# Compact recirculating chiller with heater

**Who and why**
Laboratories and small process plants need liquid at a set temperature for condensers, glass reactors and vacuum pumps. Bench space is short, and units are moved between jobs.

**Performance**
- Bath from −20 to 100 °C, holding at least 3 l
- Cooling: at least 500 W at 15 °C and 100 W at −20 °C
- Heating from 20 to 80 °C within 25 minutes, outside loop closed
- Flow: 20 l/min through short hoses; 0.6 bar with the outlet closed
- Glassware tolerates little pressure, so the return must also be drawn: 0.3 bar suction with the return closed
- The same pump performance at 50 and 60 Hz

**Size and handling**
- Within 320 mm wide, 650 mm deep and 500 mm high, fittings included
- At most 40 kg empty
- One person moves it over a smooth floor; the grip bears a 350 N upward pull

**Connections**
- Two M16x1 male hose ports
- M12x1 drain; overflow for 12 mm hose
- IEC 60320 C20 inlet, 208 to 240 V, at most 12 A
- USB and RS232

**Safety and environment**
- Indoor use with water or water-glycol; spills are likely
- Refrigerant with a warming potential below 150; if flammable, at most 150 g
- A leak must not reach sparking contacts
- Low level stops pump, cooling and heating, even if the controller fails
- Overheating protection independent of the controller
- No opening passes a 12 mm finger to fan or live parts

**Use and service**
- Level read and bath drained at the front
- Bath and pump can be cleaned without opening the refrigerant circuit

**Business**
- 1,500 a year
- Factory cost at most 1,500 euros; processes and suppliers are open

# The design

# From a bath temperature to a machine

## What the numbers demand

Heating sizes the electrics. Taking 3.5 l through 60 K needs 3.5 × 4.19 × 60 = 880 kJ. A 500 W heater takes 29 minutes, which is too long. A 2 kW heater draws 8.7 A, and with compressor, pump and fan at 3.5 A the total passes 12 A. I take 1,000 W: about 15 minutes before losses, and 8 A with all loads on.

Refrigerant comes next. R134a is far above the warming limit. Isobutane boils at −12 °C, so a −20 °C bath would put the suction side under vacuum and draw air in at any leak. Propane boils at −42 °C and stays above atmospheric pressure. It is flammable, which shapes the electrical layout. The charge is estimated at 85 g.

## Fitting tank, compressor and condenser into 320 mm

The tank is 228 × 170 mm inside. The compressor is 181 × 149 mm across its body.

| Choice | Taken | Rejected, and why |
|---|---|---|
| Layout | Condenser, compressor and tank one behind another | Side by side: even turned lengthways, 192 mm of foamed tank and 149 mm of compressor make 341 mm. Tank over compressor: the coil's tails reach 77 mm below the tank floor, which lifts the top to about 518 mm |
| Pump | Immersed, driven from above the lid | Pump beside the tank: a wet shaft seal that can leak, or a magnetic coupling that costs more |
| Return | A second impeller | One impeller only pushes |
| Motor | Electronically driven, 2,800 rpm | Induction motor: at 60 Hz it runs 1.2 times faster and gives 1.44 times the pressure |
| Coil entry | Through the tank floor | Through the lid: the lid could not lift off a charged circuit |

Air enters through the base, crosses the condenser and leaves at the rear. The space under the tank takes valves, drier and hoses.

## Pushing and drawing without a wet seal

The overflow lip stands at 312 mm and the lid's underside at 325 mm, so the shaft enters above the liquid. A V-ring is enough there.

The 80 mm impeller has a tip speed of π × 0.08 × 2,800/60 = 11.7 m/s. Half of ρu² gives 0.7 bar. The 62 mm impeller reaches 9.1 m/s and 0.4 bar. It draws from the return port and discharges into the tank, which it stirs. A floating PTFE bush throttles the leak between the stages.

The price of this layout is a long overhang. The lower impeller hangs about 130 mm below the motor's face with no bearing under it. Its critical speed and run-out must be worked out before release.

## Cold coil, hot lid

The evaporator is 8 × 1 mm stainless tube, eight turns of 100 mm diameter, with about 0.07 m² in the liquid. The tank rim hangs between two sponge gaskets, so the tank itself never touches the deck. Spacers 5 mm long set both gaskets' squeeze. The motor stands on 20 mm insulating spacers.

The condenser has 91 fins of 48 × 232 mm, about 1.9 m². It is laid out for 600 W of cooling, a margin over the brief, plus 350 W of compressor input. At half the fan's free flow of 550 m³/h, the air warms by about 10 K. A second stepper valve injects liquid to cool the suction gas when the bath is hot.

## Keeping propane away from sparks

A gasketed plastic box behind the front wall encloses power board, earth bar and cut-out; the switch's terminals face it through the window in the wall. Each mains cable from behind enters through its own gland. The box opens forward, so fuse and plugs are reached with the cover off. The fan runs whenever the mains switch is on and purges the case.

The float switch feeds the supply of all three relays, so low level stops pump, compressor and heater without the controller. The cut-out sits in series with the heater, its bulb tied to the heater's top turn.

## A case that opens upward

Spilled glycol argues for stainless steel. The outer panels are 1 mm; base and deck are 1.5 mm.

A full U-shaped hood would have 391 mm legs on a 280 mm top. Its first leg would cross the press brake's centre line and hit the ram during the second fold. One leg therefore stops short, and a separate side panel closes that side.

Two front rollers and a rear grip bar let one person lift the rear feet off the floor and roll the unit. Rollers at the rear would fail at it: the bar would stand 73 mm behind their axle and even the compressor's middle 121 mm ahead, so pressing the bar down would take more than the unit's weight. With the axle in front, the bar stands 475 mm behind it and the compressor's middle 281 mm. If all 40 kg stood there, lifting the bar would take 40 × 9.81 × 281/475 = 232 N. The front cover meets the floor at 33° of tilt, with the bar 0.49 m up, so one walks stooped.

## Making 1,500 a year

| Pieces | Material | Process |
|---|---|---|
| Base, front wall, hood, side panel, deck | stainless 304 | laser and brake; corner reliefs, holes clear of bends |
| Rear panel | stainless 304 | punch and brake; 2,448 vents, 3.8 mm at 5 mm pitch |
| Tank | stainless 304 | deep drawing; 25 mm corners, stubs and coil welded in |
| Ports, nozzles, shaft | stainless 304 | turning; thread reliefs |
| Condenser end plates, shroud, brackets | galvanised steel | laser and brake |
| Fins; condenser tubes and lines | aluminium; copper | fin press; tube bending |
| Front cover, mains box | PC-ABS V0 | injection moulding; draft, even walls |
| Pump casings, impellers | PPS-GF40 | injection moulding |
| Feet, collars | EPDM | rubber moulding |
| Gaskets, tank foam | closed-cell EPDM foam | die cutting |
| Grip bar | aluminium 6061-T6 | sawn, tapped |

The cost aim decides against press tools for the case: laser and brake need none. It also decides for one moulded cover that carries bosses, windows and key openings together.

Compressor, fan, motor, heater, valves, drier, sensors, switches and cable glands are bought.

## Building around the flame

1. Fit the base with studs and nuts. Lace, expand and braze the condenser.
2. Weld coil and stubs into the tank, hang it in the deck and add its foam. Build lid and pump as one unit.
3. Mount compressor, condenser, valves and deck, and braze the lines. Shield the foam, and leak-test the joints before they are lagged.
4. Fit the front wall with its box, then the lid, the hoses and the lagging.
5. Lay the wiring after all brazing, and fit the front cover.
6. Evacuate, charge and check again for leaks. Then close rear panel, side panel and hood, and test earth and insulation.

## Check against the brief

| Target | Verdict |
|---|---|
| 320 × 650 × 500 mm | Met: 285 × 573 × 450 mm over screws, grip, overflow and port caps |
| 40 kg empty | To be tested; compressor, fan and motor take 12 kg |
| 3 l bath | Met: 4.1 l to the overflow lip, over 3.5 l after the immersed parts |
| −20 to 100 °C; 500 W and 100 W cooling | To be tested |
| 20 to 80 °C in 25 minutes | To be tested; 15 minutes before losses, 18 at 208 V |
| 20 l/min, 0.6 bar, 0.3 bar suction | To be tested; 0.7 and 0.4 bar calculated |
| Same at 50 and 60 Hz | Met by the motor's own drive |
| 208 to 240 V, 12 A | Current met: 8 A for the loads at 230 V, plus a little for the 12 V supply; running at 208 and 240 V to be tested. Compressor and fan must be ordered for 50 and 60 Hz too |
| Grip, 350 N | To be tested. Bar 29 MPa and ears 30 MPa calculated; the welded standoffs and the 1 mm flange need the test |
| Moved by one person | To be tested, above all the effort of tipping, by estimate 232 N, and the stooped walk; if that fails, the grip must extend |
| Hose, drain, overflow, mains and data connections | Met for hoses, drain, overflow and mains; the openings for USB and RS232 are there, the data link is to be tested |
| Refrigerant | Warming potential met: about 3 against 150; charge, 85 g by estimate, to be tested |
| Leak kept from sparks | To be tested: box, glands and every hole in the wall for tightness. A leak can also reach the compressor's starter and overload and the pump motor's thermal protector, which sit outside the box. These three are specified sealed and approved for propane, which may cost more. The fan isn't yet, and must be |
| Low-level stop, independent cut-out | Met in the circuit; function to be tested |
| 12 mm finger | Met: intake slots 6 mm, vents 3.8 mm, driver hole 8 mm; the sight glass leaves 4 mm on each side of its 20 mm slot |
| Spills | To be tested: collars and the fill ring cover the hood's holes, but a pour over top and front must leave live parts dry |
| Front level and drain | Met: window 178 to 396 mm, bath 205 to 312 mm, drain 114 mm high |
| Cleaning with the circuit closed | Met: pump and heater lift out with the lid |
| 1,500 euros | Not costed; quotes and cycle times at 1,500 a year are needed before release. Bought drives, case panels without press tools and a pump without a wet shaft seal serve it |

**Weak spots that stay open**
- The coil is welded into the tank, so a leaking coil means a new vessel and an opened circuit; the buyer is still to be asked.
- The tank is drawn 118 mm deep with 25 mm corners. That is a hard draw and needs proving; if it tears, it needs a second draw or wider corners.
- The intake slots total 0.021 m². Full fan flow would pass them at 7 m/s, so real flow will be lower. The condenser's duty at that flow must be worked out, and slots added if it falls short.
- Wiring takes about an hour a unit, by estimate.
- Plain water serves only down to about 3 °C; colder baths need glycol. Water boils at 100 °C, and at about 90 °C under 0.3 bar of suction; its hot limit is still to be set.

No unit may be charged with propane before its starter, overload, thermal protector and fan are checked to be the sealed, approved ones.

design.py (build123d, millimetres) builds the pieces and their assembly, and ends with product, the parts list, where each made piece names the folder of its shop programs. Its other words: bodies: what moves as one, the first standing still; joins: how the copies of a body hold; joints: a tree, each at 0 in the pose drawn; order: each copy with the way it comes from, and how far; show: about six seconds of the product at work; in_place: wound, tied or threaded where it sits; yearly: how many are made in a year; spec: the ratings, loads, sizes and flows of such a product; harnesses: wires and cables with their ends, holds and runs, cut to length; fills: oil, gas, sand, potting or vacuum in a vessel, not drawn. Part 1 of 4:

FILE: design.py
"""Compact recirculating chiller with heater: -20 to 100 C, 600 W, propane, air-cooled."""
from math import acos, cos, degrees, radians, sin, tan

from build123d import *


# Case. The rear face is y = 0.
WIDTH, DEPTH, HEIGHT, CASE_Z = 280, 490, 424, 33
SKIN, PLATE, HOOD_GAP = 1, 1.5, 1
SIDE_X, WALL_Y, FOLD = WIDTH / 2, 460, 35
HOOD_L = WALL_Y - 1
PANEL_X, PANEL_TOP = SIDE_X - SKIN - HOOD_GAP, HEIGHT - SKIN - HOOD_GAP
BREAK_Z, UPPER_X = 387.5, 136.8  # above the break the rear panel has no side flanges
FRAME_X, BASE_Z = 136.5, CASE_Z + SKIN
BASE_TOP = BASE_Z + PLATE
M4_CLEAR, M5_CLEAR, M6_CLEAR, M10_CLEAR = 4.5, 5.5, 6.6, 10.5
CLINCH_4, CLINCH_6, STANDOFF_4, RIVET_NUT = 5.4, 8.7, 7.1, 6
SIDE_SCREWS = [(435, 401), (435, 63), (16, 63)]
PANEL_SCREWS = SIDE_SCREWS[1:] + [(435, 372), (16, 372)]  # the far side is a panel of its own
LAP_SCREWS, LAP_Y, LAP_TOP, JOGGLE_Z, JOGGLE = [(60, 401), (248, 401)], (40, 420), 411, 380, 20  # its top tucks behind the hood
TOP_SCREWS = [(-30, 18), (30, 18)]
FEET, FOOT_WEB, FOOT_SLEEVE, SLEEVE_D = [(-100, 18), (100, 18)], 6, 5, 9
ROLLERS, ROLLER_D, ROLLER_HOLES = [(-112, 431), (112, 431)], 25, 36  # in front, so that lifting the rear grip tips the unit onto them
ROLLER_SCREWS = [(x, y + s * ROLLER_HOLES / 2) for x, y in ROLLERS for s in (-1, 1)]
INTAKE_Y, INTAKE_SLOT, INTAKE_PITCH, INTAKE_COUNT = 312.5, (52, 6), (60, 11), (4, 17)

# Rear panel and handle
VENT_PITCH, VENT_COLUMNS, VENT_ROWS, VENT_Z = 5, 28, 45, 290.5
VENT_D = 3.8
VENT_STEP = 2 * VENT_PITCH * cos(radians(30))
INLET, INLET_CUT, INLET_HOLES = (-103, 136), (32, 24.6), 42  # IEC 60320 C20
BLADES, EARTH_LEAD = [(6.5, 4), (-6.5, 4), (0, -4)], 1.5  # live, neutral and earth, which makes contact first
DSUB, DSUB_HOLES, SPARE_D = (118, 136), 25, 3.2  # D-sub 9
KNOCKOUTS, KNOCKOUT_D, SHEAR = [(88, 136), (88, 107)], 18.5, 0.2
OBLONG_KNOCKOUTS = [(DSUB, (19.5, 11, 3)), ((118, 107), (11, 12, 5))]  # the D-sub's sides stand upright
EAR_X, EAR_H, EAR_TOP, EAR_STANDOFF = 132, 43, 287.5, 6
EAR_SLOT, SLOTS = (PLATE + 1, EAR_H + 1), [(s * (EAR_X - PLATE / 2), EAR_TOP - EAR_H / 2) for s in (-1, 1)]
EAR_SCREWS = [(y, z) for y in (11, 27) for z in (251, 281)]
BAR_D, BAR_Y, BAR_Z, BAR_L = 20, -44, 277, 2 * (EAR_X - PLATE)

# Front. Places are (to the right, up) for someone who faces it; depths count from the front wall.
COVER_D, COVER_WALL, BEVEL = DEPTH - WALL_Y, 3, (3, 12)
COVER_IN = COVER_D - COVER_WALL
COVER_SCREWS = [(u, v) for u in (-120, 120) for v in (85, 409)]
COVER_SLOT = 6.5  # the slots point to the screws' middle, so the cover stays centred however it shrinks
GLASS_U, GLASS_W, GLASS_Z, GLASS_L, GLASS_BORE, CLIP_Z = -84, 14, 178, 242, 9, 406
SLOT_W, SLOT_H = 20, 218
OVERFLOW_Z, DRAIN_Z, LEVEL_HOSE_Z = 140, 114, 161
NOZZLES = [(GLASS_U, OVERFLOW_Z), (GLASS_U, DRAIN_Z)]
NOZZLE_D, NOZZLE_L, TAIL_L, OVERFLOW_L, DRAIN_L, COLLAR_NECK = 16, 38, 24, 58, 49, 19
OVERFLOW_BORE, BARB = 9, (14, 8, 4)  # barb for 12 mm hose: diameter, length, angle
DRAIN_THREAD, DRAIN_BORE, DRAIN_CAP_D = 12, 7, 20  # M12x1
CONTROL, CONTROL_W, CONTROL_H, FLAP_H, FOIL_T = (58, 347), 120, 100, 19, 0.25
KEYS, KEY_D = [(-36, 3), (-16, 3), (16, 3), (36, 3), (36, -16)], 14
SCREEN_V, SCREEN, SCREEN_PINS = 25, (86, 21), -42
SCREEN_BACK, SCREEN_PAD_AT, SCREEN_PAD = 6, (41.5, 23.3), (6, 8, 9)  # the pad presses the display's free end against the cover
SOCKETS, SOCKET = [(-41, -40.5), (41, -40.5)], (35, 17)  # USB and RS232 under the flap; a D-sub 9 hood of 33 x 16 goes in
BOARD_T, BOARD_W, CONTROL_BOARD = 1.6, 17, (126, 106)
BOARD_SCREWS = [(u, v) for u in (-56, 56) for v in (-24, 45)]
CONTROL_PLUGS = {"link": (-36, -24), "sensor": (-18, -44), "float": (-6, -44), "feed probe": (6, -44), "suction probe": (17, -44),
                 "expansion valve": (22, 45), "injection valve": (39, 45)}
POWER, POWER_BOARD, POWER_W = (40, 235), (160, 100), -41.5
POWER_SCREWS = [(u, v) for u in (-74, 74) for v in (-44, 44)]
POWER_PLUGS = {"mains": (58, -28), "fan": (14, -28), "compressor": (-4, -28), "pump": (-22, -28), "heater": (-50, -28), "link": (10, 43)}
PLUG_PITCH = 7.62
FUSE = (POWER_PLUGS["mains"][0] - PLUG_PITCH / 2, -4.75)
SWITCH, SWITCH_CUT, CUTOUT, CUTOUT_BODY = (95, 127), (22, 30), (0, 127), (38, 34, 30)
# The mains box shuts board, switch and cut-out off from the propane circuit, and opens to the front
BOX_AT, BOX, BOX_FLANGE, BOX_D, BOX_WALL = (40, 198), (168, 184), (186, 214), 47, 2.5
BOX_SCREWS = [(u, v) for u in (-55, 55) for v in (-100.5, 100.5)]

# Tank
TANK_Y, TANK, TANK_R, TANK_FLOOR, PUNCH_R, DIE_R, RIM = 307, (228, 170), 25, 205, 8, 4, 19
LID_Z, LID_T, GASKET_T, SPONGE_T, SQUEEZED, FOAM_T, JACKET_H, LAGGING = 325, 3, 2.5, 3, 2, 10, 112, 6
FOAM_GRIP = 0.96  # holes in the foam are this much of what they seal round
SPACER_D, SPACER_HOLE = 7, 7.6  # the spacers stop the sponge gaskets' squeeze at a third
LID_TOP, RIM_Z, PAD_Z = LID_Z + LID_T, LID_Z - SQUEEZED, TANK_FLOOR - SKIN - FOAM_T
DECK_Z, DECK_Y = RIM_Z - SKIN - SQUEEZED, 180
DECK_POSTS, DECK_SCREWS = [(-126, 193), (126, 193)], [(-45, 333), (45, 333)]
DECK_POST_D, DECK_POST_L = 12, DECK_Z - PLATE - BASE_TOP
DECK_VENTS, DECK_VENT = [(x, 430) for x in (-98, -40, 18)], (50, 18)  # cooling air for the pump motor
LID_SCREWS = [(x, y) for x in (-126, 126) for y in (-45, 45)] + [(x, y) for x in (-75, 0, 75) for y in (-97, 97)]
PIPE_D, PIPE_WALL, SLIP = 12, 1, 0.2
STUBS, STUB_Z, TANK_TAB, LID_TAB = [(-GLASS_U, 65), (45, 55), (10, 65)], 178, (-85, -35), (20, 70)  # sight glass, overflow, drain
STUB_L, STANDPIPE_L = TANK_FLOOR - STUB_Z, 134
FLOAT, SENSOR, GLAND_D, GLAND_L = (-82, 56), (-20, 48), 16, 12
UNDER_LID, OVER_LID, SINK = LID_Z - SQUEEZED, LID_TOP + SQUEEZED, (GASKET_T - SQUEEZED) / 2

# Top fittings; places count from the tank's middle
FILL, NECK_D, NECK_L, FILL_CAP_D, FILL_RING_H = (97, 59), 32, 105, 62, 6.5
PORT_Z, PORT_L, PORT_THREAD, PORT_SOCKET, PORT_FLATS = 412, 33, 16, 6, (14, 15.5, 21.5)  # M16x1
THREAD_L, RELIEF_L, RELIEF, CAP_GRIP, CAP_H, NUT_AF = 9, 2, 1.6, 8, 13, 20
CAP_DEEP, UNDERCUT, LEAD_IN = CAP_GRIP + SQUEEZED, (0.3, 3), 0.7
NUT_CROWN, NUT_MOUTH = (16, 55), (19, 60)  # face diameter, half angle of its cone

# Pressure and suction pump
PUMP, OUTLET, RETURN, SPOUT, POST_R = (-56, -14), (-26, -53), (34, -53), (42, 27), 52
PORTS = [(PUMP[0] + x, PUMP[1] + y) for x, y in (OUTLET, RETURN)]
PUMP_POSTS = [(POST_R * cos(radians(a)), POST_R * sin(radians(a))) for a in (90, 210, 330)]
PUMP_Z, PUMP_WALL, CASING_H, EYE_D, CHAMBER_D, CHANNEL_W = 230, 2.5, 15.5, 26, 74, 16
BUSH_D, BUSH_L, BUSH_FLANGE, BUSH_T, BUSH_FLOAT = 15, 7, 22, 1.5, 1.5  # the bush centres itself on the spacer
IMPELLER_D, SUCTION_IMPELLER_D, VANE_H, VANES, HUB_Z, VANE_GAP = 80, 62, 8, 6, 4, 1
IMPELLER_H, WASHER_T, PRESSURE_H = VANE_H + PUMP_WALL, 2, CASING_H + BUSH_T
IMPELLER_Z = [PUMP_Z - PRESSURE_H + PUMP_WALL + VANE_GAP, PUMP_Z + PLATE + CASING_H + VANE_GAP]
SLEEVE_L, SLEEVE_BORE = IMPELLER_Z[1] + HUB_Z - IMPELLER_Z[0] - IMPELLER_H, 10
MOTOR_D, MOTOR_H, MOTOR_TIP, MOTOR_GAP, MOTOR_SPACER = 90, 70, 23, 20, 10
MOTOR_Z = LID_TOP + MOTOR_GAP
SHAFT_Z, SHAFT_D, SEAT_D, SEAT_FLAT, MOTOR_SHAFT = IMPELLER_Z[0] + HUB_Z + 1, 16, 9.85, 4.1, 8
SEAT_L, COUPLING_L, SET_SCREW, SHAFT_TAP = IMPELLER_Z[1] + IMPELLER_H - SHAFT_Z, 17, 7, 13
SHAFT_L = MOTOR_Z - MOTOR_TIP + COUPLING_L - SHAFT_Z  # the coupling's floor seats on the motor shaft's tip
SET_SCREW_Z, SET_SCREW_L = SHAFT_Z + SHAFT_L - SET_SCREW, 6
PUMP_POST_D, PUMP_POST_Z = 8, PUMP_Z + PLATE + CASING_H + PUMP_WALL
PUMP_POST_L = LID_Z - PUMP_POST_Z
RISER_Z, RETURN_Z = PUMP_Z - 1, PUMP_Z + PLATE + CASING_H - PUMP_WALL - 1
RISER_L, RETURN_L = PORT_Z + PORT_SOCKET - RISER_Z, PORT_Z + PORT_SOCKET - RETURN_Z
MOTOR_SCREWS = [(-24, 0), (24, 0), (0, -24), (0, 24)]

# Refrigeration
COIL, COIL_R, COIL_PITCH, COIL_TURNS, COIL_Z, COIL_LEG, TAIL_Z = (53, -17), 50, 9.5, 8, 226, 42, 128
HEATER_R, HEATER_D, HEATER_TURNS, HEATER_Z, HEATER_LEG, HEATER_GLAND, HEATER_PIN_Z = 20, 6.5, 5, 215, 26, 20, 30
COIL_TAILS = [(COIL[0] + s * COIL_LEG, COIL[1] + COIL_R) for s in (-1, 1)]  # through the floor, so that the lid lifts off the charged circuit
HEATER_LEGS = [(COIL[0] + s * HEATER_LEG, COIL[1] - HEATER_R) for s in (-1, 1)]
BULB_D, GLAND_NUT_H = 6, 5
BULB = (COIL[0], COIL[1] + HEATER_R - (HEATER_D + BULB_D) / 2)
EVAPORATOR, TUBE, LINE, SUCTION = (8, 1), (8, 1), (6, 0.8), (10, 0.9)  # diameter, wall
EXPANDED_D, EXPANDED_BORE = 8.2, 6.25  # the hairpins, once laced and expanded
BRAZE_L, REDUCER_D, REDUCER_L, TEE_L = 8, 10, 18, 14
TEE_SEAT = TEE_L - BRAZE_L
CONDENSER_Y, FIN, FIN_T, FIN_PITCH, FINS, TUBE_PITCH, TUBE_COUNT = 32, (48, 232), 0.15, 2.1, 91, 28, 16
TUBES = [((-1) ** k * TUBE_PITCH * cos(radians(30)) / 2, ((TUBE_COUNT - 1) / 2 - k) * TUBE_PITCH / 2) for k in range(TUBE_COUNT)]
PACK_X, TUBE_X = ((FINS - 1) * FIN_PITCH + FIN_T) / 2, 106
SHROUD_Y, DUCT_Y, DUCT_H, SHROUD_X, VENT_SEAL_T = 46, -27, FIN[1] + 3, PACK_X + 2 * SKIN, 6
BRACE_Y, BRACE_Z, BRACE_H, STAY_Z, STAY_W, STAY_HOLE, SCREW_Y = 23, 102, 108, 306, 20, 13, 35
SHROUD_SCREWS, STAY_SCREW = [(SCREW_Y, -90), (SCREW_Y, 90)], (SCREW_Y, STAY_Z - VENT_Z)
BRACE_SCREWS = [(SCREW_Y, BRACE_Z - VENT_Z + s * 42) for s in (-1, 1)]
END_NUTS, STAY_NUTS = SHROUD_SCREWS + BRACE_SCREWS + [STAY_SCREW], [(s * (SHROUD_X + STAY_HOLE), STAY_Z) for s in (-1, 1)]
END_PLATES, END_FOOT = [-PACK_X - SKIN, PACK_X], [(12, 33), (12, 52)]
CONDENSER_SCREWS = [(x + u, CONDENSER_Y + y) for x in END_PLATES for u, y in END_FOOT]
FAN, FAN_T, FAN_D, FAN_HOLES, FAN_UP = 180, 60, 172, 152, 8
COMPRESSOR_Y, MOUNT_H, MOUNT_SLEEVE = 150, 10, 20  # the sleeve stands 2 above the rubber
MOUNTS = [(x, y) for x in (-85, 85) for y in (-35, 35)]
DISCHARGE_X, DISCHARGE_Z, SUCTION_X, SUCTION_Z, LIQUID_X = -130, 120, 108, 165, (-122, -104)
LOOP, LOOP_Z = (114, 94), (75, 270)  # the suction line's vibration loop
VALVE_X, DRIER_Y, VALVE_PITCH, HEADER_Z, VALVE_Z, CLIPS_Z = -45, 329, 42, 52, 70, 101
VALVE_D, VALVE_PORT, DRIER_D, DRIER_L = 19, (24, 18), 35, 84  # the port's reach and height
DRIER_TEE_Z = HEADER_Z + DRIER_L + 2 * TEE_SEAT
BRACKET_T, BRACKET_W, CLIP_REACH = 2, 110, 25
BRACKET_X, BRACKET_SCREWS = VALVE_X - CLIP_REACH - BRACKET_T, [(-INTAKE_PITCH[0], DRIER_Y + s * 44) for s in (-1, 1)]

# Wiring. Mains cables keep to the side panel's side; low voltage rises behind the cover, beside the sight glass.
CABLE_D, SUPPLY_D, TAB, TAB_L = 6.3, 6.7, (6.3, 0.8), 8  # cables 3G1 and 3G1.5; tabs to IEC 61210
EARTHS, WALL_EARTH = [(-115, 80), (-125, 100), (-125, 270), (-125, 380)], (-45, 372)  # the first stud takes the inlet's earth alone
EARTH_RINGS, STUD_FLANGE, RING_T = [1, 2, 2, 1, 2], 1, 0.8
TRUNK_X, TRUNK_Y, TRUNK_Z, TRUNK_TIES, TONGUE_W = -85, 306, 165, (242, STAY_Z), 20  # the cables that pass under the tank and rise behind it
BOX_GLANDS = [(100, 127)] + [(106 - 28 * k, TRUNK_Z) for k in range(4)]  # supply, fan, compressor, pump, heater
CABLE_GLAND, GLAND_THREAD_L, GLAND_TOP, GLAND_GRIP = 12, 8, 22, 8  # M12x1.5, EN 62444
BOX_GROMMET, DECK_GROMMET, GROMMET_HOLE, CAPILLARY_D = (-20, TRUNK_Z), (100, 432), 22, 1.5  # for the cut-out's capillary
SPARE_COIL, SPARE_COIL_R = (-96, 374), 24  # what is left over of its length
SIGNAL_U, SIGNAL_Z = -60, 70
WALL_GROMMETS = [(SIGNAL_U, SIGNAL_Z), (58, 362), (GLASS_U, LEVEL_HOSE_Z + 0.5)]
WINDOW_LOW, WINDOW_TOP, WINDOW_STEP = 108, POWER[1] + POWER_BOARD[1] / 2 + 2, 3  # the window lays open all of the box but the cut-out's seat
WINDOW_LEFT, WINDOW_RIGHT = [POWER[0] + s * (POWER_BOARD[0] / 2 + 2) for s in (-1, 1)]
EDGE_STRIPS, EDGE_STRIP_L = [(30, WINDOW_TOP, 0), (72, WINDOW_LOW, 180), (WINDOW_RIGHT, 154, -90)], 80  # where wires pass the window's edge
EARTH_BAR, EARTH_BAR_SCREWS, EARTH_BAR_L, EARTH_BAR_W, EARTH_BAR_H = (54, 127), [(-23, 0), (23, 0)], 58, 6.5, 8
PEG_D, PEG_H, PEG_OFF = 2, 3, 1.3  # tapered pegs round the earth bar lead it onto its bosses
PEGS = [(s * (EARTH_BAR_L / 2 + PEG_OFF), 0) for s in (-1, 1)] + [(u, s * (EARTH_BAR_W / 2 + PEG_OFF)) for u in (-10.5, 10.5) for s in (-1, 1)]
WAYS, WAY_PITCH = 5, 7  # of the earth bar and the compressor's terminal strip
TERMINAL_BOX_AT, TERMINAL_BOX, TERMINAL_W, TERMINAL_V, TERMINAL_GLANDS = (90, 51, -66), (40, 52), 13, -12, (-10, 11)
SWITCH_TABS, SWITCH_BACK, CUTOUT_TABS, LUG_TAB, BLADE_ROOT = (11, 14), 15, 18, (0, -11, 7), 23
FAN_TABS, FAN_TAB_PITCH, MOTOR_SOCKET, VALVE_LEAD, SWITCH_LEAD = (97, -24, 14), 10, (-53, -12, 26), (-24, 0, 52), (0, -14, 36)
BULB_H, SENSOR_H, PROBE_H, MOUNT_TOP = 14, 20, 13, 4.5
BASE_TIES, DECK_TIE, LEG_TIE = [(-109, 212), (-SIGNAL_U, 421)], (5, 192), (83, 95)
BRACKET_TIES = [(TRUNK_Y, TRUNK_Z), (TRUNK_Y, 138), (345, 84)]
BACK_TIES = [(50, SIGNAL_Z), (-15, SIGNAL_Z), (58, 392), (-DECK_GROMMET[0], 240), (SPARE_COIL[0] + SPARE_COIL_R, SPARE_COIL[1])]
FRONT_TIES = [(SIGNAL_U, v) for v in (110, 210, 310)] + [(-15, 358)]

CUT = Mode.SUBTRACT
LOW = (Align.CENTER, Align.CENTER, Align.MIN)
X, Y, Z = Vector(1, 0, 0), Vector(0, 1, 0), Vector(0, 0, 1)


# ---- Features

def rod(d, z0, z1, mode=Mode.ADD, draft=0):
    """A round from z0 to z1 that is d across at z0 and narrows from there by its draft."""
    with Locations(Plane((0, 0, z0), x_dir=X, z_dir=Z * (z1 - z0))):
        if draft:
            Cone(d / 2, d / 2 - abs(z1 - z0) * tan(radians(draft)), abs(z1 - z0), align=LOW, mode=mode)
        else:
            Cylinder(d / 2, abs(z1 - z0), align=LOW, mode=mode)


def block(size, z0, z1, mode=Mode.ADD):
    with Locations((0, 0, z0)):
        Box(*size, z1 - z0, align=LOW, mode=mode)


def tab(z=0):
    block(TAB, z, z + TAB_L)


def holes(d, places, plane=Plane.XY, reach=3):
    with Locations(plane), Locations(*places):
        Cylinder(d / 2, 2 * reach, mode=CUT)


def fold(edge, out, up, width, height, t):
    """A right-angle flange, inside radius t; edge is the middle of its outside corner."""
    with BuildPart() as flange:
        with BuildSketch(Plane(edge, x_dir=out, z_dir=out.cross(up))):
            with Locations((-2 * t, 2 * t)):
                Circle(2 * t)
                Circle(t, mode=CUT)
                Rectangle(2 * t, 2 * t, align=(Align.MIN, Align.MAX), mode=Mode.INTERSECT)
            with Locations((0, 2 * t)):
                Rectangle(t, height - 2 * t, align=(Align.MAX, Align.MIN))
        extrude(amount=width / 2, both=True)
    add(flange.part)


def patch(u0, u1, v0, v1, mode=Mode.ADD):
    with Locations((u0, v0)):
        Rectangle(u1 - u0, v1 - v0, align=Align.MIN, mode=mode)


def tank_outline(grow, mode=Mode.ADD):
    RectangleRounded(TANK[0] + 2 * grow, TANK[1] + 2 * grow, TANK_R + grow, mode=mode)


def level(part, z):
    """The edges at height z."""
    return part.edges().filter_by_position(Axis.Z, z - 0.01, z + 0.01)


def rim(part, z):
    """The outermost circle at height z."""
    return level(part, z).filter_by(GeomType.CIRCLE).sort_by(SortBy.RADIUS)[-1]


def roots(part, z):
    """The edges at which walls rise from a flange whose top is at height z."""
    return [edge for wall in part.faces() if wall.center().Z > z + 1 for edge in level(wall, z)]


def stepped(*steps, bore=0):
    """A round piece of (diameter, from, to) steps."""
    with BuildPart() as piece:
        for step in steps:
            rod(*step)
        if bore:
            Hole(bore / 2)
    return piece.part


def post(d, length, thread):
    """A bar that is tapped at both ends."""
    with BuildPart() as bar:
        rod(d, 0, length)
        rod(thread, 0, 3 * thread, CUT)
        rod(thread, length, length - 3 * thread, CUT)
        rod({4: 3.3, 5: 4.2}[thread], 0, 3 * thread + 3, CUT)
        rod({4: 3.3, 5: 4.2}[thread], length, length - 3 * thread - 3, CUT)
    return bar.part


def run(radius, *corners):
    """The centre line of a bent tube."""
    with BuildLine() as line:
        FilletPolyline(*corners, radius=radius) if corners[2:] else Line(*corners)
    return [line.wire()]


def coil_run(centre, r, pitch, turns, radius, before, after):
    """A centre line that enters a helix along +x at its -y side, and leaves it the same way."""
    start = Vector(centre) - Y * r
    with BuildLine() as helix:
        Helix(pitch, pitch * turns, r)
    return [*run(radius, *before, start), Pos(centre) * Rot(Z=-90) * helix.wire(), *run(radius, start + Z * pitch * turns, *after)]


def tube(d, wall, path):
    with BuildPart() as bent:
        for wire in path:
            wound = wire.edges()[0].geom_type == GeomType.BSPLINE
            with BuildSketch(Plane(wire @ 0, z_dir=X if wound else wire % 0)):
                Circle(d / 2)
                if wall:
                    Circle(d / 2 - wall, mode=CUT)
            sweep(path=wire, is_frenet=wound)
    return bent.part


# ---- Case

def make_base():
    with BuildPart() as base:
        with BuildSketch():
            patch(2 * PLATE - FRAME_X, FRAME_X - 2 * PLATE, 2.5, WALL_Y - 2.5)
            with Locations((0, INTAKE_Y)), GridLocations(*INTAKE_PITCH, *INTAKE_COUNT):
                SlotOverall(*INTAKE_SLOT, mode=CUT)
        extrude(amount=PLATE)
        for s in (-1, 1):
            fold((s * FRAME_X, WALL_Y / 2, 0), X * s, Z, WALL_Y - 5, 25, PLATE)
        holes(CLINCH_4, ROLLER_SCREWS)
        holes(CLINCH_6, FEET)
        holes(M5_CLEAR, DECK_POSTS)
        holes(M4_CLEAR, BASE_TIES + CONDENSER_SCREWS + BRACKET_SCREWS)
    return base.part


def end_tray(side_top, sole):
    """The blank of rear panel and front wall: outer face on z = 0, four flanges behind it."""
    flat_x, low, high = PANEL_X - 2 * SKIN, CASE_Z + 2 * SKIN, PANEL_TOP - 2 * SKIN
    with BuildPart() as tray:
        with BuildSketch():
            patch(-flat_x, flat_x, low, high)
        extrude(amount=-SKIN)
        fold((0, PANEL_TOP, 0), Y, -Z, 2 * flat_x, FOLD, SKIN)
        fold((0, CASE_Z, 0), -Y, -Z, 2 * flat_x - 12, sole, SKIN)
        for s in (-1, 1):
            fold((s * PANEL_X, (low + side_top) / 2, 0), X * s, -Z, side_top - low, FOLD, SKIN)
    return tray.part


def knockout_lines():
    """The sheared outlines of the four knockouts, each of which hangs on two tabs."""
    with BuildSketch() as slugs:
        with Locations(*KNOCKOUTS):
            Circle(KNOCKOUT_D / 2)
        for place, size in OBLONG_KNOCKOUTS:
            with Locations(place):
                RectangleRounded(*size)
    with BuildSketch() as lines:
        for slug in slugs.faces():
            offset(slug, SHEAR, mode=Mode.ADD)
            add(slug, mode=CUT)
            with Locations(slug.center()):
                Rectangle(KNOCKOUT_D + 4, 1, mode=CUT)
    return lines.sketch


def make_rear_panel():
    with BuildPart() as panel:
        add(end_tray(BREAK_Z, FOLD))
        with BuildSketch():
            patch(-UPPER_X, UPPER_X, BREAK_Z + 2.8, PANEL_TOP - 2 * SKIN)
        extrude(amount=-SKIN)
        with BuildSketch():
            add(knockout_lines())  # drawn as slits, where the punch only shears
            with Locations(INLET):
                Rectangle(*INLET_CUT)
            for place, apart in ((INLET, INLET_HOLES), (DSUB, DSUB_HOLES)):
                with Locations(place), GridLocations(apart, 0, 2, 1):
                    Circle(SPARE_D / 2)
            with Locations(*SLOTS):
                Rectangle(*EAR_SLOT)
        extrude(amount=-SKIN, mode=CUT)
        for s, screws in ((1, SIDE_SCREWS), (-1, PANEL_SCREWS)):
            holes(RIVET_NUT, [(z, -y) for y, z in screws if y < FOLD], Plane.YZ.offset(s * PANEL_X))
            holes(STANDOFF_4, [(z, -y) for y, z in EAR_SCREWS], Plane.YZ.offset(s * PANEL_X))
        holes(RIVET_NUT, [(-y, x) for x, y in TOP_SCREWS], Plane.ZX.offset(PANEL_TOP))
        holes(M6_CLEAR, [(-y, x) for x, y in FEET], Plane.ZX.offset(CASE_Z))
        with Locations((0, VENT_Z)):
            vents = [place for less in (0, 1) for place in GridLocations(VENT_STEP, VENT_PITCH, VENT_COLUMNS - less, VENT_ROWS - less)]
        holes(VENT_D, vents)
    return panel.part


def make_front_wall():
    with BuildPart() as wall:
        add(end_tray(PANEL_TOP - 6, 55))
        for s, screws in ((-1, SIDE_SCREWS), (1, SIDE_SCREWS[:1] + PANEL_SCREWS)):
            holes(RIVET_NUT, [(z, y - WALL_Y) for y, z in screws if y > FOLD], Plane.YZ.offset(s * PANEL_X))
        holes(M4_CLEAR, [(y - WALL_Y, x) for x, y in ROLLER_SCREWS], Plane.ZX.offset(CASE_Z))
        holes(M6_CLEAR, [(y - WALL_Y, -x) for x, y in BASE_TIES[1:]], Plane.ZX.offset(CASE_Z))  # clears the foot of the base's tie mount
        with BuildSketch():
            for place, opposite in zip(COVER_SCREWS, COVER_SCREWS[::-1]):
                with Locations(Plane(place, x_dir=Vector(opposite) - Vector(place))):
                    SlotOverall(COVER_SLOT, M4_CLEAR)
        extrude(amount=-SKIN, mode=CUT)
        holes(M4_CLEAR, [(GLASS_U, CLIP_Z)] + BACK_TIES + FRONT_TIES)
        holes(CLINCH_4, DECK_SCREWS)
        holes(CLINCH_4, BOX_SCREWS, Pos(BOX_AT))
        holes(M10_CLEAR, [CUTOUT])
        with BuildSketch() as window:  # into the mains box
            patch(WINDOW_LEFT, WINDOW_RIGHT, CUTOUT[1] + CUTOUT_BODY[1] / 2 + WINDOW_STEP, WINDOW_TOP)
            patch(CUTOUT[0] + CUTOUT_BODY[0] / 2 + WINDOW_STEP, WINDOW_RIGHT, WINDOW_LOW, WINDOW_TOP)
            fillet(window.vertices(), 2)
        extrude(amount=-SKIN, mode=CUT)
        holes(PIPE_D + SLIP, NOZZLES)
        holes(GROMMET_HOLE, WALL_GROMMETS)
    return wall.part


def make_hood():  # its far leg ends at the break, since two long legs strike the brake's ram
    with BuildPart() as hood:
        with BuildSketch():
            patch(2 * SKIN - SIDE_X, SIDE_X - 2 * SKIN, 0, HOOD_L)
        extrude(amount=-SKIN)
        for s, foot, screws in ((1, CASE_Z, SIDE_SCREWS), (-1, BREAK_Z, SIDE_SCREWS[:1] + LAP_SCREWS)):
            fold((s * SIDE_X, HOOD_L / 2, 0), X * s, -Z, HOOD_L, HEIGHT - foot, SKIN)
            holes(M4_CLEAR, [(y, z - HEIGHT) for y, z in screws], Plane.YZ.offset(s * SIDE_X))
        holes(M4_CLEAR, TOP_SCREWS)
        holes(COLLAR_NECK, PORTS, Pos(0, TANK_Y))
        holes(NECK_D + 3, [FILL], Pos(0, TANK_Y))
    return hood.part


def make_side_panel():
    step, root = SKIN + HOOD_GAP, JOGGLE_Z - 2
    upper, shift = JOGGLE_Z + step / tan(radians(JOGGLE)), SKIN * tan(radians(JOGGLE / 2))
    outside, inside = [(JOGGLE_Z, 0), (upper - shift, step + SKIN)], [(upper, step), (JOGGLE_Z - shift, SKIN)]
    with BuildPart() as panel:
        with BuildSketch():
            patch(0, HOOD_L, CASE_Z, BREAK_Z - 0.3)
            patch(LAP_Y[0] - SKIN, LAP_Y[1] + SKIN, root, BREAK_Z, CUT)
        extrude(amount=SKIN)
        with BuildSketch(Plane.YZ.offset(LAP_Y[0])) as lap:
            Polygon((root, 0), outside[0], inside[0], (LAP_TOP, step), (LAP_TOP, step + SKIN), outside[1], inside[1], (root, SKIN), align=None)
            for corners, radius in ((inside, SKIN), (outside, 2 * SKIN)):
                fillet([lap.vertices().sort_by_distance(corner)[0] for corner in corners], radius)
        extrude(amount=LAP_Y[1] - LAP_Y[0])
        holes(M4_CLEAR, PANEL_SCREWS)
        holes(RIVET_NUT, LAP_SCREWS, Plane.XY.offset(step))
    return panel.part


def make_handle_ear():
    nose, low = EAR_TOP - BAR_Z, EAR_TOP - EAR_H - BAR_Z
    with BuildPart() as ear:
        with BuildSketch():
            with BuildLine():
                shank = Polyline((0, nose), (FOLD - BAR_Y, nose), (FOLD - BAR_Y, low), (-7 - BAR_Y, low))
                heel = shank @ 1
                slope = heel.get_angle(X) + degrees(acos(nose / heel.length))
                tip = CenterArc((0, 0), nose, 90, 270 - slope)
                Line(heel, tip @ 1)
            make_face()
        extrude(amount=PLATE, dir=Z)
        holes(M5_CLEAR, [(0, 0)])
        holes(M4_CLEAR, EAR_SCREWS, Pos(-BAR_Y, -BAR_Z))
    return ear.part


def make_handle_bar():
    return post(BAR_D, BAR_L, 5)


def make_foot():
    with BuildPart() as foot:
        rod(36, 0, CASE_Z, draft=2)
        fillet(rim(foot, CASE_Z), 5)
        rod(22, CASE_Z, FOOT_WEB, CUT, draft=2)
        Hole((SLEEVE_D - 0.4) / 2)
    return foot.part


def make_deck():
    front, rear = WALL_Y - SKIN - TANK_Y, DECK_Y - TANK_Y
    with BuildPart() as deck:
        with BuildSketch():
            patch(2 * PLATE - FRAME_X, FRAME_X - 2 * PLATE, rear + 2 * PLATE, front - 2 * PLATE)
            tank_outline(SKIN + DIE_R, CUT)
            with Locations((0, -TANK_Y)), Locations(*DECK_VENTS):
                SlotOverall(*DECK_VENT, mode=CUT)
        extrude(amount=-PLATE)
        for s in (-1, 1):
            fold((s * FRAME_X, (front + rear) / 2, 0), X * s, -Z, front - rear - 4 * PLATE, 15, PLATE)
        fold((0, rear, 0), -Y, -Z, 250, 24, PLATE)
        fold((0, front, -PLATE), Y, Z, 260, 24, PLATE)
        with Locations((TRUNK_X, rear + PLATE / 2)):  # a tongue holds the rising cables off compressor and fan
            block((TONGUE_W, PLATE), TRUNK_TIES[0] - TONGUE_W / 2 - DECK_Z, -2 * PLATE)
        holes(M4_CLEAR, [(z - DECK_Z, TRUNK_X) for z in TRUNK_TIES], Plane.ZX.offset(rear))
        holes(M4_CLEAR, [DECK_TIE], Pos(0, -TANK_Y))
        holes(CLINCH_4, LID_SCREWS)
        holes(M5_CLEAR, DECK_POSTS, Pos(0, -TANK_Y))
        holes(GROMMET_HOLE, [DECK_GROMMET], Pos(0, -TANK_Y))
        holes(M4_CLEAR, [(z - DECK_Z, x) for x, z in DECK_SCREWS], Plane.ZX.offset(front))
        holes(CLINCH_4, [(z - DECK_Z, x) for x, z in STAY_NUTS], Plane.ZX.offset(rear))
    return deck.part


def make_deck_post():
    return post(DECK_POST_D, DECK_POST_L, 5)


# ---- Front

def flap_outline(grow=0, mode=Mode.ADD):
    u, low, top = CONTROL_W / 2 + grow, -CONTROL_H / 2 - grow, FLAP_H - CONTROL_H / 2 + grow
    Polygon((-u, low), (u, low), (u, top), (22 - grow, top), (15 - grow, top - 11), (grow - 15, top - 11), (grow - 22, top), (-u, top), align=None, mode=mode)


def make_front_cover(drilled=True):
    with BuildPart() as cover:
        for wall, mode in ((0, Mode.ADD), (COVER_WALL, CUT)):
            for w, inset in ((0, wall), (COVER_D - BEVEL[1], wall + 0.3), (COVER_D - wall, BEVEL[0] + 0.75 * wall)):
                with BuildSketch(Plane((0, (CASE_Z + HEIGHT) / 2, w))):
                    RectangleRounded(WIDTH - 2 * inset, HEIGHT - CASE_Z - 2 * inset, 2)
            loft(ruled=True, mode=mode)
        fillet(level(cover, COVER_IN), COVER_WALL / 2)
        with BuildSketch(Plane((*CONTROL, COVER_D))):  # rim round the key foil
            Rectangle(CONTROL_W, CONTROL_H)
            Rectangle(CONTROL_W - 3, CONTROL_H - 3, mode=CUT)
            flap_outline(0.3, CUT)
        extrude(amount=1.5)
        slot = Plane((GLASS_U, GLASS_Z + SLOT_H / 2, COVER_IN))
        with BuildSketch(slot), GridLocations(SLOT_W + 1.8, 0, 2, 1):  # cheeks beside the sight glass
            Rectangle(1.8, SLOT_H)
        extrude(amount=-22, taper=1)
        feet = (level(cover, COVER_IN) & cover.edges(Select.LAST)).sort_by(Axis.X)
        fillet([feet[0], feet[-1]], COVER_WALL / 4)
        with Locations(slot):
            block((SLOT_W, SLOT_H), 0, COVER_WALL, CUT)
        with Locations(*COVER_SCREWS):
            rod(9, 0, COVER_IN, draft=-0.7)
            rod(5, 0, 8, CUT)
            rod(5, 8, COVER_IN, CUT, draft=0.7)
        with Locations(SWITCH):
            block(SWITCH_CUT, COVER_IN, COVER_D, CUT)
        with Locations(CONTROL):
            with Locations(*BOARD_SCREWS):
                rod(6.5, BOARD_W, COVER_IN, draft=-1)
                rod(2.3, BOARD_W, COVER_IN, CUT)
            with Locations(*KEYS):
                rod(KEY_D + 1, COVER_IN, COVER_D, CUT)
            with Locations((0, SCREEN_V)):
                block(SCREEN, COVER_IN, COVER_D, CUT)
            with Locations(*SOCKETS):
                block(SOCKET, COVER_IN, COVER_D, CUT)
        holes(COLLAR_NECK, NOZZLES, Plane.XY.offset(COVER_D))
        holes(8, [CUTOUT], Plane.XY.offset(COVER_D))  # a screwdriver sets and resets the cut-out
        if drilled:
            holes(GLASS_BORE, [(GLASS_W, GLASS_U)], Plane.ZX.offset(HEIGHT), 5)
    return cover.part


def make_key_foil():  # closed over keys and display
    with BuildPart() as foil:
        with BuildSketch():
            Rectangle(CONTROL_W - 3.6, CONTROL_H - 3.6)
            flap_outline(0.3, CUT)
        extrude(amount=FOIL_T)
    return foil.part


def make_socket_flap():
    with BuildPart() as flap:
        with BuildSketch():
            flap_outline()
        extrude(amount=2)
        for start, deep, over in ((0, COVER_WALL, 0), (-COVER_WALL, 1, 0.8)):  # lips whose beads catch behind the socket windows
            with BuildSketch(Plane.XY.offset(start)), Locations(*SOCKETS):
                RectangleRounded(SOCKET[0] + over, SOCKET[1] + over, 2)
                RectangleRounded(SOCKET[0] - 2.5, SOCKET[1] - 2.5, 0.6, mode=CUT)
            extrude(amount=-deep)
    return flap.part


def make_control_board():
    with BuildPart() as board:
        block(CONTROL_BOARD, 0, BOARD_T)
        holes(3.2, BOARD_SCREWS)
        holes(3.2, GridLocations(DSUB_HOLES, 0, 2, 1), Pos(SOCKETS[1]))
    return board.part


def make_power_board():
    with BuildPart() as board:
        block(POWER_BOARD, 0, BOARD_T)
        holes(3.2, POWER_SCREWS)
        holes(2.7, [FUSE])
    return board.part


def make_mains_box():
    def inside(places, origin=(0, 0)):
        return [(BOX_AT[0] - origin[0] - u, origin[1] + v - BOX_AT[1]) for u, v in places]

    board_z = -POWER_W - SKIN - SQUEEZED
    with BuildPart() as box:
        with BuildSketch():
            RectangleRounded(*BOX_FLANGE, 8)
        extrude(amount=BOX_WALL)
        for grow, mode in ((BOX_WALL, Mode.ADD), (0, CUT)):
            with BuildSketch():
                RectangleRounded(BOX[0] + 2 * grow, BOX[1] + 2 * grow, 5 + grow)
            tub = extrude(amount=BOX_D - BOX_WALL + grow, taper=1.5, mode=Mode.PRIVATE).solid()
            add(tub.fillet(BOX_WALL / 2 + grow, tub.edges().group_by(Axis.Z)[-1]), mode=mode)
        fillet(roots(box, BOX_WALL), BOX_WALL / 2)
        with Locations(*inside(POWER_SCREWS, POWER), *inside(EARTH_BAR_SCREWS, EARTH_BAR)):
            rod(6.5, board_z, BOX_D - BOX_WALL, draft=-1)
            rod(2.3, board_z, BOX_D - BOX_WALL, CUT)
        with Locations(*inside(PEGS, EARTH_BAR)):
            rod(PEG_D, board_z - PEG_H, BOX_D - BOX_WALL, draft=-3)
        with Locations(*BOX_SCREWS):
            rod(SPACER_D, 0, -SQUEEZED)
        holes(M4_CLEAR, BOX_SCREWS)
        holes(GROMMET_HOLE, inside([BOX_GROMMET]), Plane.XY.offset(BOX_D))
        holes(CABLE_GLAND + SLIP, inside(BOX_GLANDS), Plane.XY.offset(BOX_D))
    return box.part


def make_box_gasket():
    with BuildPart() as gasket:
        with BuildSketch():
            RectangleRounded(*BOX_FLANGE, 8)
            RectangleRounded(*BOX, 5, mode=CUT)
        extrude(amount=SPONGE_T)
        holes(SPACER_HOLE, BOX_SCREWS)
    return gasket.part


def make_sight_glass():
    return stepped((PIPE_D, 0, GLASS_L), bore=GLASS_BORE)


def make_glass_cap():
    with BuildPart() as cap:
        rod(18, 0, 2.4)
        fillet(rim(cap, 2.4), 1.5)
        rod(GLASS_BORE - 1, 0, -10, draft=1)  # loose in the glass, so that it vents
        rod(4.5, -10, 0, CUT, draft=1)
    return cap.part


def thread_end(part, d, end):
    """A male thread of 1 mm pitch with its relief and lead-in."""
    rod(d - RELIEF, end - THREAD_L - RELIEF_L, end - THREAD_L)
    rod(d, end - THREAD_L, end)
    chamfer(rim(part, end), LEAD_IN)


def make_overflow_nozzle():  # tails for 12 mm hose
    with BuildPart() as nozzle:
        rod(PIPE_D, -TAIL_L, OVERFLOW_L)
        rod(NOZZLE_D, 0, NOZZLE_L)
        rod(BARB[0], OVERFLOW_L - BARB[1], OVERFLOW_L, draft=BARB[2])
        chamfer(rim(nozzle, -TAIL_L), LEAD_IN)
        Hole(OVERFLOW_BORE / 2)
    return nozzle.part


def make_drain_nozzle():
    with BuildPart() as nozzle:
        rod(PIPE_D, -TAIL_L, 0)
        rod(NOZZLE_D, 0, NOZZLE_L)
        thread_end(nozzle, DRAIN_THREAD, DRAIN_L)
        chamfer(rim(nozzle, -TAIL_L), LEAD_IN)
        Hole(DRAIN_BORE / 2)
    return nozzle.part


def cap_bore(d):
    """A blind thread of 1 mm pitch with its undercut."""
    rod(d, 0, CAP_DEEP, CUT)
    rod(d + UNDERCUT[0], CAP_DEEP - UNDERCUT[1], CAP_DEEP, CUT)


def make_drain_cap():  # its knurl is drawn plain
    with BuildPart() as cap:
        rod(DRAIN_CAP_D, 0, CAP_H)
        chamfer(cap.edges().filter_by(GeomType.CIRCLE), LEAD_IN)
        cap_bore(DRAIN_THREAD)
    return cap.part


def make_drain_seal():
    return stepped((DRAIN_THREAD - 1.2, 0, GASKET_T))


def make_collar():
    with BuildPart() as collar:
        rod(23, 0, 2.5)
        fillet(rim(collar, 2.5), 1.5)
        rod(COLLAR_NECK, 0, -3)
        Hole((NOZZLE_D - 0.4) / 2)
    return collar.part


# ---- Top fittings

def make_port():
    across, low, high = PORT_FLATS
    with BuildPart() as port:
        rod(NOZZLE_D, 0, PORT_L - THREAD_L - RELIEF_L)
        thread_end(port, PORT_THREAD, PORT_L)
        Hole(PIPE_D / 2 - PIPE_WALL)
        rod(PIPE_D + SLIP, 0, PORT_SOCKET, CUT)
        with GridLocations(across + 4, 0, 2, 1):
            block((4, NOZZLE_D), low, high, CUT)
    return port.part


def make_cap_nut():  # 20 across flats, the nearest stock hexagon
    with BuildPart() as nut:
        with BuildSketch():
            RegularPolygon(NUT_AF / 2, 6, major_radius=False)
        extrude(amount=CAP_H)
        rod(NUT_CROWN[0], CAP_H, 0, Mode.INTERSECT, draft=-NUT_CROWN[1])
        rod(NUT_MOUTH[0], 0, CAP_H, Mode.INTERSECT, draft=-NUT_MOUTH[1])
        cap_bore(PORT_THREAD)
    return nut.part


def make_port_seal():
    return stepped((PORT_THREAD - 1.2, 0, GASKET_T))


def fill_dish(part):
    rod(FILL_CAP_D, 0, FILL_RING_H, draft=2)
    fillet(rim(part, FILL_RING_H), 1)
    rod(FILL_CAP_D - 4, 0, FILL_RING_H - 2, CUT, draft=2)


def make_fill_ring():
    with BuildPart() as ring:
        fill_dish(ring)
        rod(NECK_D + 4, FILL_RING_H - 3, FILL_RING_H - 2)
        Hole((NECK_D - 0.8) / 2)
    return ring.part


def make_fill_cap():
    with BuildPart() as cap:
        fill_dish(cap)
        rod(NECK_D - 2.4, FILL_RING_H - 2, -10, draft=1)
        rod(NECK_D - 6.2, FILL_RING_H - 2, -10, CUT, draft=-1)
    return cap.part


# ---- Tank

def tank_form(grow):
    """The room inside the drawn tank (grow = 0) or inside its outer skin (grow = SKIN), with 20 mm over the rim."""
    with BuildPart() as form:
        with BuildSketch(Plane.XY.offset(-grow)):
            tank_outline(grow)
        extrude(amount=TANK_FLOOR - RIM_Z)
        mouth = form.edges().group_by(Axis.Z)[-1]
        fillet(form.edges().group_by(Axis.Z)[0], PUNCH_R + grow)
        block((TANK[0] + 120, TANK[1] + 120), -grow, 20)
        fillet([form.edges().sort_by_distance(edge @ 0.5)[0] for edge in mouth], DIE_R + SKIN - grow)
    return form.part


def make_tank():
    with BuildPart() as tank:
        with BuildSketch():
            tank_outline(RIM)
        extrude(amount=-RIM_Z)
        add(tank_form(SKIN), mode=Mode.INTERSECT)
        add(tank_form(0), mode=CUT)
        holes(SPACER_HOLE, LID_SCREWS)
        holes(PIPE_D + SLIP, STUBS, Plane.XY.offset(TANK_FLOOR - RIM_Z))
        holes(EVAPORATOR[0] + SLIP, COIL_TAILS, Plane.XY.offset(TANK_FLOOR - RIM_Z))
    return tank.part


def make_gasket():
    with BuildPart() as gasket:
        with BuildSketch():
            tank_outline(RIM)
            tank_outline(SKIN + DIE_R, CUT)
        extrude(amount=SPONGE_T)
        holes(SPACER_HOLE, LID_SCREWS)
    return gasket.part


def make_gland_seal():
    return stepped((GLAND_D, 0, GASKET_T), bore=10)


def make_tank_lid():
    with BuildPart() as lid:
        with BuildSketch():
            tank_outline(RIM)
        extrude(amount=LID_T)
        holes(M4_CLEAR, LID_SCREWS)
        holes(M4_CLEAR, PUMP_POSTS + MOTOR_SCREWS, Pos(PUMP))
        holes(SHAFT_D + 2, [PUMP])
        holes(PIPE_D + SLIP, PORTS)
        holes(NECK_D + SLIP, [FILL])
        holes(M10_CLEAR, HEATER_LEGS + [FLOAT, SENSOR, BULB])
    return lid.part


def make_foam_jacket():
    with BuildPart() as jacket:
        with BuildSketch():
            tank_outline(SKIN + FOAM_T)
            tank_outline(SKIN, CUT)
            patch(-0.25, 0.25, 0, TANK[1], CUT)
        extrude(amount=JACKET_H)
    return jacket.part


def make_foam_pad():
    with BuildPart() as pad:
        with BuildSketch():
            tank_outline(SKIN + FOAM_T)
        extrude(amount=FOAM_T)
        holes(PIPE_D * FOAM_GRIP, STUBS + [TANK_TAB], reach=FOAM_T)
        holes(EVAPORATOR[0] * FOAM_GRIP, COIL_TAILS, reach=FOAM_T)
    return pad.part

def make_lid_foam():
    with BuildPart() as pad:
        with BuildSketch():
            tank_outline(RIM - 12)
        extrude(amount=FOAM_T)
        for d, places in ((NOZZLE_D, PORTS + [SENSOR, BULB]), (NECK_D, [FILL]), (32, HEATER_LEGS), (20, [FLOAT]), (PIPE_D, [LID_TAB])):
            holes(d * FOAM_GRIP, places, reach=FOAM_T)
        for d, places in ((SHAFT_D + 6, [(0, 0)]), (MOTOR_SPACER, MOTOR_SCREWS), (PUMP_POST_D, PUMP_POSTS)):
            holes(d * FOAM_GRIP, places, Pos(PUMP), FOAM_T)
    return pad.part


def pipe(length, d=PIPE_D, wall=PIPE_WALL):
    return stepped((d, 0, length), bore=d - 2 * wall)


def make_tank_stub():
    return pipe(STUB_L)


def make_standpipe():
    return pipe(STANDPIPE_L)


def make_fill_neck():
    return pipe(NECK_L, NECK_D)


def make_riser():
    return pipe(RISER_L)


def make_return_pipe():
    return pipe(RETURN_L)


# ---- Pump

def pump_shell(d, high, channel, eye=EYE_D, seat=False):
    """A chamber of diameter d, open at z = 0, with an eye, a side channel and three ears. seat: its back stays flat to the edge, for the next shell."""
    with BuildPart() as shell:
        with BuildSketch():
            for place in PUMP_POSTS:
                SlotCenterPoint(Vector(place) * 0.8, place, 11)
        extrude(amount=PUMP_WALL)
        for grow, mode in ((PUMP_WALL, Mode.ADD), (0, CUT)):
            deep = high - PUMP_WALL + grow
            with BuildPart(mode=mode) as cup:
                rod(d + 2 * grow, 0, deep, draft=1)
                with BuildSketch():
                    SlotCenterPoint((Vector(channel[0]) + Vector(channel[1])) / 2, channel[1], CHANNEL_W + 2 * grow)
                extrude(amount=deep, taper=1)
                fillet(cup.edges(Select.NEW).filter_by_position(Axis.Z, 1, deep - 1), 1.5 * PUMP_WALL - grow)
                if not (seat and grow):
                    fillet(level(cup, deep), PUMP_WALL / 2 + grow)
        fillet(roots(shell, PUMP_WALL), PUMP_WALL / 2)
        holes(M4_CLEAR, PUMP_POSTS)
        Hole(eye / 2)
    return shell.part


def make_pump_casing():  # hangs upside down; its channel leaves at a tangent toward the riser
    return pump_shell(IMPELLER_D + 7, PRESSURE_H, [(-15, -29), (-OUTLET[0], OUTLET[1])])


def make_suction_cover():  # leads the return to the eye of the upper impeller
    with BuildPart() as cover:
        add(pump_shell(CHAMBER_D, CASING_H, [(12, -16), RETURN], seat=True))
        with Locations(*PUMP_POSTS):
            rod(9.5, 0, CASING_H, draft=1)
            fillet(level(cover, PUMP_WALL) & cover.edges(Select.LAST), PUMP_WALL / 4)
            rod(M4_CLEAR, CASING_H, 0, CUT, draft=-0.6)
        holes(PIPE_D + SLIP, [RETURN], Plane.XY.offset(CASING_H))
    return cover.part


def make_suction_casing():  # its channel overhangs the cover and discharges downward, away from the surface
    return pump_shell(CHAMBER_D - 2, CASING_H, [(0, SPOUT[1]), SPOUT], SHAFT_D + 2 * BUSH_FLOAT)


def make_pump_plate():
    with BuildPart() as plate:
        with BuildSketch():
            Circle(IMPELLER_D / 2 + 7)
            with Locations(((OUTLET[0] + RETURN[0]) / 2, OUTLET[1] / 2)):
                RectangleRounded(RETURN[0] - OUTLET[0] + 22, 22 - OUTLET[1], 11)
            for place in PUMP_POSTS:
                SlotCenterPoint(Vector(place) * 0.8, place, 12)
        extrude(amount=PLATE)
        holes(M4_CLEAR, PUMP_POSTS)
        holes(PIPE_D + SLIP, [OUTLET])
        holes(BUSH_D + 2 * BUSH_FLOAT, [(0, 0)])
    return plate.part


def vane_wheel(d):
    with BuildPart() as impeller:
        rod(d, VANE_H, IMPELLER_H)
        rod(15, VANE_H, HUB_Z, draft=1)
        with BuildSketch(Plane.XY.offset(VANE_H)), PolarLocations(EYE_D / 2 - 1, VANES):
            Rectangle((d - EYE_D) / 2 + 0.5, 2, align=(Align.MIN, Align.CENTER))
        extrude(amount=-VANE_H, taper=1)
        with BuildSketch():
            Circle((SEAT_D + 0.15) / 2)
            patch(SEAT_FLAT + 0.1, SEAT_D, -SEAT_D, SEAT_D, CUT)
        extrude(amount=IMPELLER_H, mode=CUT)
    return impeller.part


def make_impeller():  # 11.7 m/s at the tip gives 0.7 bar at shut-off
    return vane_wheel(IMPELLER_D)


def make_suction_impeller():  # 9.1 m/s at the tip draws 0.4 bar
    return vane_wheel(SUCTION_IMPELLER_D)


def make_pump_shaft():
    with BuildPart() as shaft:
        rod(SEAT_D, 0, SEAT_L)
        chamfer(rim(shaft, 0), LEAD_IN)
        with Locations((SEAT_FLAT + 2, 0)):
            block((4, SEAT_D), 0, SEAT_L, CUT)
        rod(SHAFT_D, SEAT_L, SHAFT_L)
        rod(MOTOR_SHAFT, SHAFT_L - COUPLING_L + LEAD_IN, SHAFT_L, CUT)
        rod(MOTOR_SHAFT - 0.2, SHAFT_L - COUPLING_L, SHAFT_L, CUT)
        rod(5, 0, SHAFT_TAP, CUT)
        rod(4.2, 0, SHAFT_TAP + 3, CUT)
        holes(4, [(0, SHAFT_L - SET_SCREW)], Plane.YZ.offset(SHAFT_D / 2), 6)
    return shaft.part


def make_impeller_spacer():
    return stepped((PIPE_D, 0, SLEEVE_L), bore=SLEEVE_BORE)


def make_throttle_bush():  # the pressure stage holds its flange against the plate
    return stepped((BUSH_FLANGE, 0, BUSH_T), (BUSH_D, BUSH_T, BUSH_L), bore=PIPE_D + SLIP)


def make_pump_post():
    return post(PUMP_POST_D, PUMP_POST_L, 4)


# ---- Refrigeration

FEED, VAPOUR = [Vector(x, TANK_Y + y) for x, y in COIL_TAILS]
VALVES = [Vector(VALVE_X, DRIER_Y + s * VALVE_PITCH) for s in (1, -1)]  # one meters the cooling, one cools the suction gas of a hot bath
FEED_WAY, INJECTION_WAY = [(tail - valve).normalized() for tail, valve in zip((FEED, VAPOUR), VALVES)]
(HOT_Y, HOT_Z), (COLD_Y, COLD_Z) = [(CONDENSER_Y + y, VENT_Z + z) for y, z in (TUBES[0], TUBES[-1])]
SOCKET_X = BRAZE_L - TUBE_X


def u_run(leg):
    r = TUBE_PITCH / 2
    with BuildLine() as line:
        Line((0, -r), (leg, -r))
        CenterArc((leg, 0), r, -90, 180)
        Line((leg, r), (0, r))
    return [line.wire()]


def legged_coil(r, turns, leg, radius, end):
    """A helix with two upright legs that run to the height end."""
    return coil_run((0, 0, 0), r, COIL_PITCH, turns, radius, [(-leg, -r, end), (-leg, -r, 0)], [(leg, -r, COIL_PITCH * turns), (leg, -r, end)])


HAIRPIN_RUN, RETURN_RUN = u_run(2 * TUBE_X), u_run(12)
EVAPORATOR_RUN = legged_coil(COIL_R, COIL_TURNS, COIL_LEG, 20, TAIL_Z - COIL_Z)
DISCHARGE_RUN = run(12, (SOCKET_X, COMPRESSOR_Y, DISCHARGE_Z), (DISCHARGE_X, COMPRESSOR_Y, DISCHARGE_Z), (DISCHARGE_X, HOT_Y, DISCHARGE_Z),
                    (DISCHARGE_X, HOT_Y, HOT_Z), (SOCKET_X, HOT_Y, HOT_Z))
LIQUID_WAY = [(LIQUID_X[0], COLD_Y, COLD_Z), (LIQUID_X[1], DRIER_Y, COLD_Z)]
LIQUID_RUN = run(12, (SOCKET_X, COLD_Y, COLD_Z), *LIQUID_WAY, (LIQUID_X[1], DRIER_Y, DRIER_TEE_Z), (VALVE_X - TEE_SEAT, DRIER_Y, DRIER_TEE_Z))
VALVE_RUN = run(12, (0, TEE_SEAT, 0), (0, VALVE_PITCH, 0), (0, VALVE_PITCH, VALVE_Z + BRAZE_L - HEADER_Z))
PORT_UP, SUCTION_TEE = Z * (VALVE_Z + VALVE_PORT[1]), VAPOUR + Z * (TAIL_Z - TEE_SEAT)
FEED_BOW = [VALVES[0] + FEED_WAY * (VALVE_PORT[0] - BRAZE_L) + PORT_UP, FEED + PORT_UP]
FEED_RUN = run(12, *FEED_BOW, FEED + Z * (TAIL_Z + 2 * BRAZE_L - REDUCER_L))
INJECTION_BOW = [VALVES[1] + INJECTION_WAY * (VALVE_PORT[0] - BRAZE_L) + PORT_UP, *[p - INJECTION_WAY * 45 for p in (VAPOUR + PORT_UP, SUCTION_TEE)]]
INJECTION_RUN = run(12, *INJECTION_BOW, SUCTION_TEE - INJECTION_WAY * TEE_SEAT)
